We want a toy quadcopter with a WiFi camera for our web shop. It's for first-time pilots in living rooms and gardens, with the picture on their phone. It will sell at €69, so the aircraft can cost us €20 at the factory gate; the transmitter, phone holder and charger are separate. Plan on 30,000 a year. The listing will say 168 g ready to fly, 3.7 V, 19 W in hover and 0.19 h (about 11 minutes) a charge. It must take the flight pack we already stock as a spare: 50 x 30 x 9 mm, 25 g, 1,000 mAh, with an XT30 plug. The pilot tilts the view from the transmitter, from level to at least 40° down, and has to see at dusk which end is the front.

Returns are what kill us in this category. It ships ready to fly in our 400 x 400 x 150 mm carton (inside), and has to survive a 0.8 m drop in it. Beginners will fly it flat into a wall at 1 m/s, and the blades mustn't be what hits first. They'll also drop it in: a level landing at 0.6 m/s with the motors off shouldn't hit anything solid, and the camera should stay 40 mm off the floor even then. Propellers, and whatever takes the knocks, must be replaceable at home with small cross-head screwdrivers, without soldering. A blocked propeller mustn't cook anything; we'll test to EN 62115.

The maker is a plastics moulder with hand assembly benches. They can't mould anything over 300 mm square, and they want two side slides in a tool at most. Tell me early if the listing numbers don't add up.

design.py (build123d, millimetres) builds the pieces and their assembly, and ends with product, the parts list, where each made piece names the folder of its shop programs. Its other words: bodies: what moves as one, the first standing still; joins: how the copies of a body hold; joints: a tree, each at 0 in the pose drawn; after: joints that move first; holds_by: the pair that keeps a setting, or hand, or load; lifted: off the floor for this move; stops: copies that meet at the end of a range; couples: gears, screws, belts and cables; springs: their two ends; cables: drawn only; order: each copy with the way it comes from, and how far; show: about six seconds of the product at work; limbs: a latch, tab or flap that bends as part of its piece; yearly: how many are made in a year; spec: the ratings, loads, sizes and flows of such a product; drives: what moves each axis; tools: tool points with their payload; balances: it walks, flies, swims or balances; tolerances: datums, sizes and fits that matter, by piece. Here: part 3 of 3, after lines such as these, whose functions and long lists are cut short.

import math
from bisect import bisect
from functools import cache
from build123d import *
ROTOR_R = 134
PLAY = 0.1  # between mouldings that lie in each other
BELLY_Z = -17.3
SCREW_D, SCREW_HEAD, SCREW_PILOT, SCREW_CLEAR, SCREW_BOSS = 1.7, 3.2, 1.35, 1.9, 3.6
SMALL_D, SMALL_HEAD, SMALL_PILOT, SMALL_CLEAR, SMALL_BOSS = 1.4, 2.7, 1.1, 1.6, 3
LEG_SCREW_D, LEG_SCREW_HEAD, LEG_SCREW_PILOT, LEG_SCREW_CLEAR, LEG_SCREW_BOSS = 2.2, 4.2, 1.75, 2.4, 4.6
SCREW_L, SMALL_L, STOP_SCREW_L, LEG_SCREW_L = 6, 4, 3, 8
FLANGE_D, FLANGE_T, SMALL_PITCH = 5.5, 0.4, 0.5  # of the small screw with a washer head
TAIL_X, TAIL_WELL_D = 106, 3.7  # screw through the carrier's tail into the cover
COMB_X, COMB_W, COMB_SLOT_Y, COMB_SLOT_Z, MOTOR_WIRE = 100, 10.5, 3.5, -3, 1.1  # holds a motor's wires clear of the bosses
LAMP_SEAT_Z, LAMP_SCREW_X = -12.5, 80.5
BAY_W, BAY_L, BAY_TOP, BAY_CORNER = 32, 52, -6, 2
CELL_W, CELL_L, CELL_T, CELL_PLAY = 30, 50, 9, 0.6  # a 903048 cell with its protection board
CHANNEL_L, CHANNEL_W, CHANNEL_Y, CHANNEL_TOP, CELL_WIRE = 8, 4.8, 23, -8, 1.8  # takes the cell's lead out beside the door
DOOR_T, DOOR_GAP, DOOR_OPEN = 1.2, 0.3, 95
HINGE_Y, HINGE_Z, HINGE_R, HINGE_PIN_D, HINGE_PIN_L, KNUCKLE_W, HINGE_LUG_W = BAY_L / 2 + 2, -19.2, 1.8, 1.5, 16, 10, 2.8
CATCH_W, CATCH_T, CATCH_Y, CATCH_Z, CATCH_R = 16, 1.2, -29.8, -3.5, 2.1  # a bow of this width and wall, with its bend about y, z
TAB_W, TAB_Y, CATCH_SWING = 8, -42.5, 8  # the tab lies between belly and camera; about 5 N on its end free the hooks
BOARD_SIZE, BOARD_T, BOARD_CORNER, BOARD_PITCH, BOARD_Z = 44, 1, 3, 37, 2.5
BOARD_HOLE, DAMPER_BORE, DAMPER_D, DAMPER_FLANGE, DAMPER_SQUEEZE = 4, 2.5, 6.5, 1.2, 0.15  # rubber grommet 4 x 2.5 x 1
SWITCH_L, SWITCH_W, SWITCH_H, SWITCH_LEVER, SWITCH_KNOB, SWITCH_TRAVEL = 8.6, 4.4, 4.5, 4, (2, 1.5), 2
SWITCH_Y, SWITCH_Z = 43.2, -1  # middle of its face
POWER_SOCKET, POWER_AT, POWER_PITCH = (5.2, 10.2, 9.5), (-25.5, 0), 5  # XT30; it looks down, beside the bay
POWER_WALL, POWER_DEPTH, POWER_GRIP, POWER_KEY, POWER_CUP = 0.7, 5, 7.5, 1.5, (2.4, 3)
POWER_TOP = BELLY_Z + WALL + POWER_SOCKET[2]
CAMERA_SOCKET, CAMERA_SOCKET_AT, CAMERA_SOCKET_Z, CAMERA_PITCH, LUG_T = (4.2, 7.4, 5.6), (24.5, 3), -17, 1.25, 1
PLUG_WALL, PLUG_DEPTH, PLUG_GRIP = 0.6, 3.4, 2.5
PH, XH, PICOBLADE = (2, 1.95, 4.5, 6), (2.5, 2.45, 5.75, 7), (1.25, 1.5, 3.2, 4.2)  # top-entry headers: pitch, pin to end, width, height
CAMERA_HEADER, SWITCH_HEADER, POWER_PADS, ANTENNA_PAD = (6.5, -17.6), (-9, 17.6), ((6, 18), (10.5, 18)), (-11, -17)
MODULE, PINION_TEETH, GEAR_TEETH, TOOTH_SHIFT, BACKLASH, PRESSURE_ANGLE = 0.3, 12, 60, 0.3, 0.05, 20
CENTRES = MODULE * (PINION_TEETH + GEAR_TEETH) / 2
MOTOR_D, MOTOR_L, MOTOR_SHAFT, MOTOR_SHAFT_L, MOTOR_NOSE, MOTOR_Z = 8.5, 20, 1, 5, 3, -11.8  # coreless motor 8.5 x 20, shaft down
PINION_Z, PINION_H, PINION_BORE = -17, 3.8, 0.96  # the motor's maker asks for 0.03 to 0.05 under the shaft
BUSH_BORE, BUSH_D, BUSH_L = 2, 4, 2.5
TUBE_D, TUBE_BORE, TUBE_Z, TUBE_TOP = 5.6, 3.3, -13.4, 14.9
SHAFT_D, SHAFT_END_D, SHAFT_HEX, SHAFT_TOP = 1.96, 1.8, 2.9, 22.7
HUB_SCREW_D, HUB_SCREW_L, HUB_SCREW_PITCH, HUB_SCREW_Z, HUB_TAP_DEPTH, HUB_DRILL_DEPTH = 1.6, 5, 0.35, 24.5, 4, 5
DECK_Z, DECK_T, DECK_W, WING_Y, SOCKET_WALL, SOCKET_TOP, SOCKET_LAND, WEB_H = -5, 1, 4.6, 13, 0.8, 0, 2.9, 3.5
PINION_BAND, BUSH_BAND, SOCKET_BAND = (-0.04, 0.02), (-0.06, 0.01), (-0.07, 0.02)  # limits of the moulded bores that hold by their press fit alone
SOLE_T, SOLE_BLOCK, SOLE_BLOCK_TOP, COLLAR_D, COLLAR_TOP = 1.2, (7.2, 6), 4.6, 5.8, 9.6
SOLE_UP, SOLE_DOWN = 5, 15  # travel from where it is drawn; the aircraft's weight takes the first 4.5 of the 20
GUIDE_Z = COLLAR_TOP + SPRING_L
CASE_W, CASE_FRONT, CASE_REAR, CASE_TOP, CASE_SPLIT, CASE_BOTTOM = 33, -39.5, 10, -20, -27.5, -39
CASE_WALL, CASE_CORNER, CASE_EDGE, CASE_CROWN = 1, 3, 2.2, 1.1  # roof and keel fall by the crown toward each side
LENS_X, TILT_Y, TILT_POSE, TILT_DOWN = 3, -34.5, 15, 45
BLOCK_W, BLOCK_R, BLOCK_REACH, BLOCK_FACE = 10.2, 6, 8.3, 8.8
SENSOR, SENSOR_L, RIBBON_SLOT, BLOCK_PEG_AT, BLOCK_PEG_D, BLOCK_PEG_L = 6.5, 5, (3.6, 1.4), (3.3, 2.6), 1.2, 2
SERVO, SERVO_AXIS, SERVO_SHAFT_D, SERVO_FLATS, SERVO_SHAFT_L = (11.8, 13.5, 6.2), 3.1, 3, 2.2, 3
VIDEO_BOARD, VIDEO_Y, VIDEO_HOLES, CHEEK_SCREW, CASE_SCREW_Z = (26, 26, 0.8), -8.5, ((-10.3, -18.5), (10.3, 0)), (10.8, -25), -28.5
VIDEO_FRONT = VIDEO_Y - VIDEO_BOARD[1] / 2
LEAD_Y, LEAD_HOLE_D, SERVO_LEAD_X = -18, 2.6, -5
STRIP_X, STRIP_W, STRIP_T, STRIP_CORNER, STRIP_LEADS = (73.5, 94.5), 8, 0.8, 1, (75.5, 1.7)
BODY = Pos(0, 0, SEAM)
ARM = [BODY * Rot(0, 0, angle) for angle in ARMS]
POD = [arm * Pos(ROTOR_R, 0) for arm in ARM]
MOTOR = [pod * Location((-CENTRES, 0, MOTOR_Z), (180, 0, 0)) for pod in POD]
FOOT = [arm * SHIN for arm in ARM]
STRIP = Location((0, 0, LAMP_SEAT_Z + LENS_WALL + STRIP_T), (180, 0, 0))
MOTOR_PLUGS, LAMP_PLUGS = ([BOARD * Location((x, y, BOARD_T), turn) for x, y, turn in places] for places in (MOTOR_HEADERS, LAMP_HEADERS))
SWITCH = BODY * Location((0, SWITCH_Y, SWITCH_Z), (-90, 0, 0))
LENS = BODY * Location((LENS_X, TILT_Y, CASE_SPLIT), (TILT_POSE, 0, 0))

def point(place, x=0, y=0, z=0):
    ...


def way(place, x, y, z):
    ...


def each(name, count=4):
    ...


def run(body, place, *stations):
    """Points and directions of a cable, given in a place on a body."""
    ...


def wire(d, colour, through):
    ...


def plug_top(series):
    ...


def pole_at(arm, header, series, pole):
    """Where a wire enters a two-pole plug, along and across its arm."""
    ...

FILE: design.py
def motor_wire(arm, header, pole, colour):
    """From the motor's cap, past the cover's boss and through the comb, to the motor's own plug."""
    (x, lane), motor, cap, bend = pole_at(arm, header, XH, pole), ROTOR_R - CENTRES, MOTOR_Z + MOTOR_L - 0.4, 3.2 * MOTOR_WIRE
    y = math.copysign(COMB_SLOT_Y, lane - pole_at(arm, header, XH, 1 - pole)[1])
    pod = [((motor, y / 2, cap), UP), ((motor - bend, y / 2, cap + bend), WEST), ((TAIL_X + 2, y, 2), (-1, 0, -0.8)), ((COMB_X, y, COMB_SLOT_Z / 2), WEST)]
    return wire(MOTOR_WIRE, colour, run("frame", arm, *pod, ((LAMP_SCREW_X, y / 3, 0), WEST), ((50, 0.8 * lane, 8), (-1, 0, 0.35)), ((x + 4, lane, plug_top(XH) + 4), WEST), ((x, lane, plug_top(XH)), DOWN)))


def lamp_wire(arm, header, pole, colour):
    """From the lamp board, whose plus lies toward -y, to the lamp's own plug."""
    (x, lane), side = pole_at(arm, header, PICOBLADE, pole), 2 * pole - 1
    y = side * STRIP_LEADS[1]
    start = [((STRIP_LEADS[0], y, STRIP.position.Z), UP), ((STRIP_LEADS[0] - 4, y, -6 + side / 2), (-1, 0, 0.4)), ((50, 0.8 * lane, 3 + side / 2), (-1, 0, 0.45))]
    return wire(0.6, colour, run("frame", arm, *start, ((x + 4, lane, plug_top(PICOBLADE) + 4), WEST), ((x, lane, plug_top(PICOBLADE)), DOWN)))


def supply_wires(side, colour, pad_at):
    """One pole from the cell, in a loop under the belly, to its plug, and from the socket to the flight board."""
    x, y, bend = POWER_AT[0], POWER_AT[1] + side * POWER_PITCH / 2, 3.3 * CELL_WIRE
    lane, exit_z, cup = CHANNEL_Y - side * (CELL_WIRE + PLAY) / 2, BAY_TOP - CELL_T / 2, BELLY_Z - POWER_GRIP - POWER_CUP[1]
    loop_x, reach = -CELL_W / 2 - bend - PLAY, (lane - y) / 2
    rise, board = BOARD_Z + 16 - 2 * side, BOARD_Z + BOARD_T
    toward = Vector(pad_at[0] - x, pad_at[1] - y).normalized()
    arch = [((end[0] + lean * toward.X, end[1] + lean * toward.Y, rise), tuple(toward)) for end, lean in (((x, y), bend + 1), (pad_at, -bend - 1))]
    loop = [((loop_x, lane, exit_z - bend), DOWN), ((loop_x, lane, cup), DOWN), (((loop_x + x) / 2, y + reach, cup - reach), (x - loop_x, y - lane, 0))]
    return [
        wire(CELL_WIRE, colour, run("frame", BODY, ((-CELL_W / 2, lane, exit_z), WEST), *loop, ((x, y, cup), UP))),
        wire(CELL_WIRE, colour, run("frame", BODY, *[((x, y, z), UP) for z in (POWER_TOP + POWER_CUP[1], rise - bend - 1)], *arch, *[((*pad_at, z), DOWN) for z in (rise - bend - 1, board)])),
    ]


def switch_wire(pole):
    """From the middle lug, and from the one that the lever joins to it at +x."""
    lug, x = pole * SWITCH_TRAVEL, SWITCH_HEADER[0] + (pole - 0.5) * PH[0]
    return wire(0.6, "black", run("frame", BODY, ((lug, SWITCH_Y - SWITCH_H - 2.5, SWITCH_Z), SOUTH), (((lug + x) / 2, 28, 6), (-0.5, -0.6, 1)), ((x, SWITCH_HEADER[1] + 4, PLUG_TOP + 4), SOUTH), ((x, SWITCH_HEADER[1], PLUG_TOP), DOWN)))


def camera_lead(pole, colour):
    """One core from the flight board to the belly socket, and on from its plug, in a loop that lets the door open, into the case."""
    (x0, y0), (x1, y1), k = CAMERA_HEADER, CAMERA_SOCKET_AT, pole - 1.5
    arch = [((x0 + t * (x1 - x0) + 0.75 * k, y0 + t * (y1 - y0) - 0.65 * k, PLUG_TOP + 7.5), (x1 - x0, y1 - y0, 0)) for t in (0.3, 0.7)]
    y, side = y1 - k * CAMERA_PITCH, LEAD_Y + 0.62 * k
    slack = [((x1, y1 + 6, -26 - 0.7 * k), NORTH), ((x1, y1 + 13 - 0.7 * k, -32), DOWN)]
    loop = [((x1, y1 + 7, -38 + 0.65 * k), SOUTH), ((x1 + 3, -4, -38 + 0.65 * k), (0.4, -1, 0)), ((x1 + 4, -14 + k / 2, -32 + k / 2), (-0.3, -0.7, 0.7))]
    return [
        wire(0.6, colour, run("frame", BODY, ((x0 + k * PH[0], y0, PLUG_TOP), UP), *arch, ((x1, y, PLUG_TOP), DOWN), ((x1, y, CAMERA_SOCKET_Z + CAMERA_SOCKET[2]), DOWN))),
        wire(0.6, colour, run("frame", BODY, ((x1, y, CAMERA_SOCKET_Z - PLUG_GRIP), DOWN), *slack) + run("door", BODY, *loop, *[((x, side, CASE_SPLIT), WEST) for x in (CASE_W / 2 + 1, VIDEO_BOARD[0] / 2 + 0.25)])),
    ]


def case_wires():
    """The sensor's ribbon, the servo's lead and the WiFi antenna."""
    connector, board, side = VIDEO_FRONT + 0.5, CASE_SPLIT + VIDEO_BOARD[2], CASE_W / 2
    return [
        wire(0.15, "#b8741a", run("lens", LENS, ((0, CASE_WALL + PLAY - BLOCK_REACH + SENSOR_L, 0), NORTH), ((0, BLOCK_R, 0), NORTH)) + run("door", BODY, ((LENS_X, connector - 3.5, CASE_SPLIT - 2.5), NORTH), ((LENS_X, connector, board + 0.6), NORTH))),
        wire(0.9, "brown", run("door", BODY, *[((SERVO_LEAD_X, y, board + 1.1), NORTH) for y in (TILT_Y - SERVO_AXIS + SERVO[1], connector)])),
        wire(0.8, "grey", run("door", BODY, ((5, 3, board), UP), ((1.5, 4.5, board + 3.7), (-1, 0.4, 0)), ((-8, 6, board + 3.7), WEST), ((2.7 - side, 0, board + 3.7), SOUTH), ((2.7 - side, -20, board + 3.7), SOUTH))),
    ]


UP, DOWN, EAST, WEST, NORTH, SOUTH = (0, 0, 1), (0, 0, -1), (1, 0, 0), (-1, 0, 0), (0, 1, 0), (0, -1, 0)
FOUR = range(1, 5)
PROPELLERS = ("Propeller CW-1", "Propeller CCW-1", "Propeller CW-2", "Propeller CCW-2")
CAMERA = ["Camera top-1", "Camera bottom-1", "Video board-1", "Servo case-1", *each("Case screw", 3)]
HEADERS = [*each("Motor header"), *each("Lamp header"), "Header-1", "Switch header-1"]
PLUGS = [*each("Motor plug"), *each("Lamp plug"), "Lead plug-1", "Switch plug-1"]
WHITE, PALE = "#e4e9ee plastic", "#cfcde4 plastic"
MOTOR_NAME = "coreless motor 8.5 x 20, shaft 1, 3.7 V, 46000 rpm"
SERVO_NAME = "sub-micro servo 1.7 g, plastic gears, 3.7 V, 0.015 N m"
SWITCH_NAME = "miniature slide switch with solder lugs, one pole, 12 V, 0.1 A"
CELL_NAME = "lithium polymer flight battery 903048, 3.7 V, 1000 mAh, 25C, with 15 A protection board and XT30 plug"
FLANGED = {"bought": f"thread-forming screw with washer head {SMALL_D} x {SCREW_L}", "material": "steel", "finish": "zinc steel", "grams": 0.17, "threads": [{"male": True, "d": SMALL_D, "pitch": -SMALL_PITCH, "from": [0, 0, 0], "to": [0, 0, -SCREW_L]}]}
PLUG_TOP = plug_top(PH)

product = {
    "name": "Camera quadcopter",
    "yearly": 30000,
    "balances": True,
    "pieces": {
        "Lower shell": {"folder": "lower_shell", "material": "PP", "finish": WHITE},
        "Upper shell": {"folder": "upper_shell", "material": "PP", "finish": WHITE},
        "Pod cover": {"folder": "pod_cover", "material": "PP", "finish": WHITE},
        "Guard": {"folder": "guard", "material": "PP", "finish": WHITE},
        "Carrier": {"folder": "carrier", "material": "PA6", "finish": "white plastic"},
        "Pinion": {"folder": "pinion", "material": "PA6", "finish": "#dcdcd2 plastic"},
        "Main gear": {"folder": "main_gear", "material": "acetal (POM)", "finish": "#dcdcd2 plastic"},
        "Rotor shaft": {"folder": "rotor_shaft", "material": "stainless steel 304", "finish": "steel", "threads": [{"male": False, "d": HUB_SCREW_D, "pitch": HUB_SCREW_PITCH, "from": [0, 0, SHAFT_TOP], "to": [0, 0, SHAFT_TOP - HUB_TAP_DEPTH]}]},
        "Propeller CW": {"folder": "propeller_cw", "material": "PP", "finish": PALE},
        "Propeller CCW": {"folder": "propeller_ccw", "material": "PP", "finish": PALE},
        "Leg": {"folder": "leg", "material": "PP", "finish": WHITE},
        "Skid": {"folder": "skid", "material": "PP", "finish": WHITE},
        "Sole": {"folder": "sole", "material": "acetal (POM)", "finish": WHITE},
        "Foot spring": {"folder": "foot_spring", "material": "stainless steel 304", "finish": "steel"},
        "Lamp lens": {"folder": "lamp_lens", "material": "PC", "finish": "clear"},
        "Blue lamp board": {"folder": "blue_lamp_board", "material": "FR4"},
        "Red lamp board": {"folder": "red_lamp_board", "material": "FR4"},
        "Flight board": {"folder": "flight_board", "material": "FR4"},
        "Battery door": {"folder": "battery_door", "material": "ABS", "finish": WHITE},
        "Foam pad": {"folder": "foam_pad", "material": "foam", "finish": "black foam"},  # soft open-cell polyurethane with an adhesive back
        "Camera top": {"folder": "camera_top", "material": "ABS", "finish": WHITE},
        "Camera bottom": {"folder": "camera_bottom", "material": "ABS", "finish": WHITE},
        "Lens block top": {"folder": "lens_block_top", "material": "ABS", "finish": WHITE},
        "Lens block bottom": {"folder": "lens_block_bottom", "material": "ABS", "finish": WHITE},
        "Motor can": {"bought": MOTOR_NAME, "material": "steel, nickel plated", "finish": "nickel", "grams": 5.47},
        "Motor shaft": {"bought": MOTOR_NAME, "material": "stainless steel", "finish": "steel", "grams": 0.18},
        "Bush": {"bought": "sintered bronze bush 2 x 4 x 2.5", "material": "sintered bronze", "finish": "bronze", "grams": 0.16},
        "Servo case": {"bought": SERVO_NAME, "material": "ABS", "finish": "black plastic", "grams": 1.6},
        "Servo output": {"bought": SERVO_NAME, "material": "acetal (POM)", "finish": "white plastic", "grams": 0.1},
        "Image sensor": {"bought": "720p camera module with lens and ribbon, 6.5 x 6.5", "material": "PC", "finish": "black plastic", "grams": 0.4},
        "Video board": {"bought": "2.4 GHz WiFi video module, 3.7 V, 1 W, with servo output and coaxial antenna", "material": "FR4", "finish": "blue plastic", "grams": 2.6},
        "Battery": {"bought": CELL_NAME, "material": "cell in aluminium foil", "finish": "aluminium", "grams": 25},
        "Battery plug": {"bought": "Amass XT30U-F plug, 2 poles, 15 A", "material": "PA6", "finish": "yellow plastic", "grams": 0.8},
        "Battery socket": {"bought": "Amass XT30U-M socket, 2 poles, 15 A", "material": "PA6", "finish": "yellow plastic", "grams": 0.7},
        "Camera socket": {"bought": "four-pole wire socket with lug, 1.25 mm pitch, 1 A", "material": "PA6", "finish": "white plastic", "grams": 0.12},
        "Camera plug": {"bought": "four-pole wire plug, 1.25 mm pitch, 1 A", "material": "PA6", "finish": "white plastic", "grams": 0.08},
        "Motor header": {"bought": "JST XH header B2B-XH-A, 2 poles, 3 A", "material": "PA6", "finish": "white plastic", "grams": 0.2},
        "Motor plug": {"bought": "JST XH plug XHP-2, 2 poles, 3 A", "material": "PA6", "finish": "white plastic", "grams": 0.15},
        "Lamp header": {"bought": "Molex PicoBlade header 53047-0210, 2 poles, 1 A", "material": "PA6", "finish": "white plastic", "grams": 0.05},
        "Lamp plug": {"bought": "Molex PicoBlade plug 51021-0200, 2 poles, 1 A", "material": "PA6", "finish": "white plastic", "grams": 0.03},
        "Header": {"bought": "JST PH header B4B-PH-K, 4 poles, 2 A", "material": "PA6", "finish": "white plastic", "grams": 0.2},
        "Lead plug": {"bought": "JST PH plug PHR-4, 4 poles, 2 A", "material": "PA6", "finish": "white plastic", "grams": 0.15},
        "Switch header": {"bought": "JST PH header B2B-PH-K, 2 poles, 2 A", "material": "PA6", "finish": "white plastic", "grams": 0.12},
        "Switch plug": {"bought": "JST PH plug PHR-2, 2 poles, 2 A", "material": "PA6", "finish": "white plastic", "grams": 0.08},
        "Antenna": {"bought": "2.4 GHz quarter-wave wire antenna, 31 mm", "material": "copper wire in pvc", "finish": "white plastic", "grams": 0.05},
        "Switch body": {"bought": SWITCH_NAME, "material": "zinc steel", "finish": "zinc steel", "grams": 0.37},
        "Switch lever": {"bought": SWITCH_NAME, "material": "pom", "finish": "black plastic", "grams": 0.04},
        "Board damper": {"bought": f"rubber grommet {BOARD_HOLE} x {DAMPER_BORE} x {BOARD_T}", "material": "rubber", "finish": "black rubber", "grams": 0.08},
        "Hinge pin": {"bought": f"grooved pin ISO 8742 {HINGE_PIN_D} x {HINGE_PIN_L}, centre grooves", "material": "steel", "finish": "zinc steel", "grams": 0.22},
        "Propeller screw": {"bought": f"ISO7045 M{HUB_SCREW_D}x{HUB_SCREW_L}", "finish": "blackened steel"},  # with a nylon locking patch
        "Stop screw": {"bought": f"TAPPING {SMALL_D}x{STOP_SCREW_L}"},
        "Leg screw": {"bought": f"TAPPING {LEG_SCREW_D}x{LEG_SCREW_L}"},
        "Board screw": FLANGED,
        "Clamp screw": FLANGED,
        "Guard screw": FLANGED,
        **{f"{use} screw": {"bought": f"TAPPING {SCREW_D}x{SCREW_L}"} for use in ("Shell", "Cover", "Case")},
        **{f"{use} screw": {"bought": f"TAPPING {SMALL_D}x{SMALL_L}"} for use in ("Nose", "Carrier", "Lamp", "Socket", "Mount", "Skid")},
    },
    "bodies": {
        "frame": ["Lower shell-1"],
        **{f"rotor {n}": [f"Rotor shaft-{n}", f"Main gear-{n}", PROPELLERS[n - 1], f"Propeller screw-{n}"] for n in FOUR},
        **{f"motor {n}": [f"Motor shaft-{n}", f"Pinion-{n}"] for n in FOUR},
        **{f"foot {n}": [f"Sole-{n}", f"Stop screw-{n}"] for n in FOUR},
        "door": ["Battery door-1", "Hinge pin-1", "Foam pad-1", *each("Mount screw", 2), *CAMERA],
        "lens": ["Lens block top-1", "Lens block bottom-1", "Image sensor-1", "Servo output-1"],
        "switch": ["Switch lever-1"],
    },
    "joins": [
        *[[f"Bush-{2 * n - k}", f"Carrier-{n}", "press"] for n in FOUR for k in (0, 1)],
        *[[f"{a}-{n}", f"{b}-{n}", "press"] for n in FOUR for a, b in (("Motor can", "Carrier"), ("Pinion", "Motor shaft"), ("Main gear", "Rotor shaft"))],
        *[[name, "Flight board-1", "solder"] for name in (*HEADERS, "Antenna-1")],
        # The plugs hold by the friction of their contacts and housings, and pull out by hand
        *[[*pair, "press"] for pair in zip(PLUGS, HEADERS)],
        ["Battery plug-1", "Battery socket-1", "press"],
        ["Camera plug-1", "Camera socket-1", "press"],
        ["Hinge pin-1", "Battery door-1", "press"],
        ["Lens block top-1", "Lens block bottom-1", "glue"],
        ["Foam pad-1", "Battery door-1", "glue"],
    ],
    "joints": [
        *[{"name": f"rotor {n}", "type": "hinge", "on": "frame", "moves": f"rotor {n}", "at": point(pod), "axis": UP} for n, pod in zip(FOUR, POD)],
        *[{"name": f"motor {n}", "type": "hinge", "on": "frame", "moves": f"motor {n}", "at": point(motor), "axis": UP} for n, motor in zip(FOUR, MOTOR)],
        *[{"name": f"foot {n}", "type": "slide", "on": "frame", "moves": f"foot {n}", "at": point(foot, z=GUIDE_Z), "axis": way(foot, *UP), "range": [-SOLE_DOWN, SOLE_UP], "lifted": True} for n, foot in zip(FOUR, FOOT)],
        # A finger pushes the tab back to free the door; the cell then comes out downward to be charged
        {"name": "door", "type": "hinge", "on": "frame", "moves": "door", "at": point(BODY, 0, HINGE_Y, HINGE_Z), "axis": [1, 0, 0], "range": [0, DOOR_OPEN], "after": {"catch": CATCH_SWING}, "holds_by": ["Battery door-1", "Lower shell-1"], "lifted": True},
        {"name": "tilt", "type": "hinge", "on": "door", "moves": "lens", "at": point(LENS), "axis": [1, 0, 0], "range": [-TILT_POSE, TILT_DOWN - TILT_POSE]},
        {"name": "switch", "type": "slide", "on": "frame", "moves": "switch", "at": point(SWITCH), "axis": [1, 0, 0], "range": [0, SWITCH_TRAVEL], "holds_by": ["Switch lever-1", "Switch body-1"]},
    ],
    "limbs": [{"name": "catch", "of": "Battery door-1", "box": [[-CATCH_W / 2 - 1, TAB_Y - 1, BELLY_Z - 2 * CATCH_T], [CATCH_W / 2 + 1, CATCH_Y, CATCH_Z]], "at": point(BODY, 0, CATCH_Y - CATCH_R + CATCH_T / 2, CATCH_Z), "axis": [1, 0, 0], "range": [0, CATCH_SWING]}],
    "stops": [
        *[{"joint": f"foot {n}", "at": at, "between": [f"{name}-{n}", f"Leg-{n}"]} for n in FOUR for name, at in (("Sole", SOLE_UP), ("Stop screw", -SOLE_DOWN))],
        *[{"joint": "door", "at": at, "between": ["Battery door-1", "Lower shell-1"]} for at in (0, DOOR_OPEN)],
        *[{"joint": "switch", "at": at, "between": ["Switch lever-1", "Switch body-1"]} for at in (0, SWITCH_TRAVEL)],
    ],
    "couples": [{"follows": f"motor {n}", "drive": f"rotor {n}", "ratio": -GEAR_TEETH / PINION_TEETH, "between": [f"Pinion-{n}", f"Main gear-{n}"]} for n in FOUR],
    "springs": [{"copy": f"Foot spring-{n}", "from": [f"foot {n}", point(foot, z=COLLAR_TOP)], "to": ["frame", point(foot, z=GUIDE_Z)]} for n, foot in zip(FOUR, FOOT)],
    "drives": [
        # 0.77 mN m an ampere and about 0.4 ohm, through 5:1 at 90%, less 0.12 A idle. Hover at 206 g: 5,600 rpm, 6.5 mN m, 2.0 A.
        # Full throttle on a fresh cell: 6,500 rpm, 2.6 A, and a thrust of 1.3 times that weight (1.1 at 3.7 V). Peak is the controller's 2.8 A limit.
        *[{"joint": f"rotor {n}", "by": [f"Motor can-{n}", f"Motor shaft-{n}"], "rated": 0.007, "peak": 0.009, "speed": 39000, "brake": False} for n in FOUR],
        {"joint": "tilt", "by": ["Servo case-1", "Servo output-1"], "rated": 0.005, "peak": 0.015, "speed": 90, "brake": False},
    ],
    "tools": [{"on": "Image sensor-1", "at": point(LENS, y=-BLOCK_REACH), "payload_kg": 0}],

    # Cell rail, 3.7 V, 11 A at full throttle: cell, XT30 plug and socket (15 A) and a 20 AWG pair to the flight board; it feeds motors and lamps.
    # Switched rail, 3.7 V, 0.5 A: behind a P-channel MOSFET, whose gate the slide switch pulls low over a 0.6 pair.
    # The switch is the stop: without this rail 10k resistors pull the gates of the motors' and lamps' drivers low.
    # Logic rail, 3.0 V, 40 mA: regulator on the switched rail, for controller, inertial sensor and radio with its wire antenna.
    # Each motor, 2.8 A at most: low-side power MOSFET with freewheel diode, its own XH plug (3 A) and a 24 AWG pair. The controller reads a
    # 15 milliohm shunt under each MOSFET and cuts the duty back at 2.8 A; if that lasts 0.2 s at under half duty, a rotor is blocked, and it stops all four.
    # Each lamp, 15 mA: one low-side MOSFET for all four, its own PicoBlade plug and a 0.6 pair.
    # Camera, 0.4 A from the switched rail, with shutter and tilt signals: four 0.6 cores through the belly socket to the video module,
    # which feeds the servo by three wires and the image sensor by its ribbon, and has a coaxial antenna.
    "cables": [
        *[motor_wire(arm, MOTOR_PLUGS[n], *lead) for n, arm in enumerate(ARM) for lead in enumerate(("white", "black") if n % 2 else ("red", "blue"))],
        *[lamp_wire(arm, LAMP_PLUGS[n], *lead) for n, arm in enumerate(ARM) for lead in enumerate(("red", "black"))],
        *supply_wires(1, "red", POWER_PADS[0]),
        *supply_wires(-1, "black", POWER_PADS[1]),
        *[switch_wire(pole) for pole in (0, 1)],
        *[core for pole, colour in enumerate(("orange", "yellow", "black", "red")) for core in camera_lead(pole, colour)],
        *case_wires(),
    ],
    "order": [
        *[{"group": f"motor {n}", "steps": [
            {"put": [f"Motor can-{n}", f"Motor shaft-{n}"]},
            {"put": [f"Pinion-{n}"], "from": DOWN, "travel": 10},
        ]} for n in FOUR],
        # The gears are meshed on the bench, where they can be seen and turned
        *[{"group": f"drive {n}", "steps": [
            {"put": [f"Carrier-{n}"]},
            {"put": [f"Bush-{2 * n - 1}"], "from": DOWN, "travel": 10},
            {"put": [f"Bush-{2 * n}"], "from": UP, "travel": 10},
            {"put": [f"Rotor shaft-{n}"], "from": UP, "travel": 45},
            {"put": [f"Main gear-{n}"], "from": DOWN, "travel": 10},
            {"put": [f"@motor {n}"], "from": UP, "travel": 35},
        ]} for n in FOUR],
        *[{"group": f"cover {n}", "steps": [
            {"put": [f"Guard-{n}"]},
            {"put": [f"Pod cover-{n}"], "from": DOWN, "travel": 30},
            {"put": [f"Guard screw-{n}"], "from": DOWN, "travel": 15},
        ]} for n in FOUR],
        # The battery socket's leads are soldered to the board on the bench; they are long enough for the socket to go in first
        {"group": "board", "steps": [
            {"put": ["Flight board-1"]},
            {"put": [*HEADERS, "Antenna-1"], "from": UP, "travel": 10},
            {"put": each("Board damper"), "from": UP, "travel": 10},
        ]},
        {"group": "lens", "steps": [
            {"put": ["Lens block bottom-1"]},
            {"put": ["Image sensor-1"], "from": way(LENS, *UP), "travel": 15},
            {"put": ["Lens block top-1"], "from": way(LENS, *UP), "travel": 15},
            {"put": ["Servo case-1", "Servo output-1"], "from": [-1, 0, 0], "travel": 10},
        ]},
        {"group": "camera", "steps": [
            {"put": ["Camera bottom-1"]},
            {"put": ["@lens"], "from": UP, "travel": 20},
            {"put": ["Video board-1"], "from": UP, "travel": 10},
            {"put": ["Camera top-1"], "from": UP, "travel": 15},
            {"put": each("Case screw", 3), "from": DOWN, "travel": 20},
            {"put": ["Battery door-1"], "from": UP, "travel": 10},
            {"put": each("Mount screw", 2), "from": UP, "travel": 10},
            {"put": ["Foam pad-1"], "from": UP, "travel": 10},
        ]},
        *[{"group": f"leg {n}", "steps": [
            {"put": [f"Sole-{n}"]},
            {"put": [f"Foot spring-{n}"], "from": way(foot, *UP), "travel": 45},
            {"put": [f"Leg-{n}"], "from": way(foot, *UP), "travel": 50},
            {"put": [f"Stop screw-{n}"], "from": way(foot, -1, 0, 0), "travel": 15},
        ]} for n, foot in zip(FOUR, FOOT)],
        {"put": ["Lower shell-1"]},
        {"put": each("Lamp lens"), "from": UP, "travel": 25},
        {"put": [*each("Blue lamp board", 2), *each("Red lamp board", 2)], "from": UP, "travel": 25},
        {"put": each("Lamp screw"), "from": UP, "travel": 25},
        {"put": ["Switch body-1", "Switch lever-1"], "from": UP, "travel": 15},
        {"put": ["Battery socket-1", "Camera socket-1"], "from": UP, "travel": 25},
        {"put": ["Clamp screw-1", "Socket screw-1"], "from": UP, "travel": 25},
        *[{"put": [f"@drive {n}"], "from": UP, "travel": 30} for n in FOUR],
        {"put": each("Carrier screw", 8), "from": UP, "travel": 30},
        {"put": ["@board"], "from": UP, "travel": 15},
        {"put": each("Board screw"), "from": UP, "travel": 20},
        {"put": PLUGS, "from": UP, "travel": 15},
        {"put": ["Upper shell-1"], "from": UP, "travel": 30},
        {"put": each("Shell screw", 8), "from": DOWN, "travel": 30},
        *[{"put": [f"@cover {n}"], "from": UP, "travel": 35} for n in FOUR],
        {"put": [*each("Cover screw"), *each("Nose screw")], "from": DOWN, "travel": 50},
        {"put": PROPELLERS, "from": UP, "travel": 20},
        {"put": each("Propeller screw"), "from": UP, "travel": 15},
        {"put": ["Battery-1"], "from": DOWN, "travel": 25},
        {"put": ["Battery plug-1"], "from": DOWN, "travel": 15},
        {"put": ["@camera"], "from": DOWN, "travel": 30},
        {"put": ["Hinge pin-1"], "from": [1, 0, 0], "travel": 20},
        {"put": ["Camera plug-1"], "from": DOWN, "travel": 15},
        *[{"put": [f"@leg {n}"], "from": DOWN, "travel": 15} for n in FOUR],
        {"put": each("Leg screw"), "from": DOWN, "travel": 20},
        {"put": each("Skid"), "from": DOWN, "travel": 15},
        {"put": each("Skid screw", 8), "from": DOWN, "travel": 30},
    ],
    "show": [
        {"move": {"switch": SWITCH_TRAVEL}, "seconds": 0.4},
        {"light": True, "seconds": 0.5},
        {"move": {f"rotor {n}": 720 * (-1) ** n for n in FOUR} | {"tilt": -TILT_POSE}, "seconds": 1.5},
        {"move": {f"rotor {n}": 2520 * (-1) ** n for n in FOUR} | {"tilt": TILT_DOWN - TILT_POSE}, "seconds": 2.5, "steady": True},
        {"move": {f"rotor {n}": 3240 * (-1) ** n for n in FOUR} | {"tilt": 0}, "seconds": 1.5},
    ],
    "tolerances": {
        "Pinion": {"features": [{"at": [0, 0, PINION_Z + PINION_H / 2], "size": PINION_BAND}]},
        "Carrier": {"features": [
            *[{"at": [0, 0, z], "size": BUSH_BAND} for z in (TUBE_Z + BUSH_L / 2, TUBE_TOP - BUSH_L / 2)],
            *[{"at": [-CENTRES, 0, z], "size": SOCKET_BAND} for z in (MOTOR_Z + SOCKET_LAND / 2, (MOTOR_Z + SOCKET_TOP) / 2)],
        ]},
    },
    "spec": {"grams": 168, "volts": 3.7, "watts": 19, "run_hours": 0.19},
}
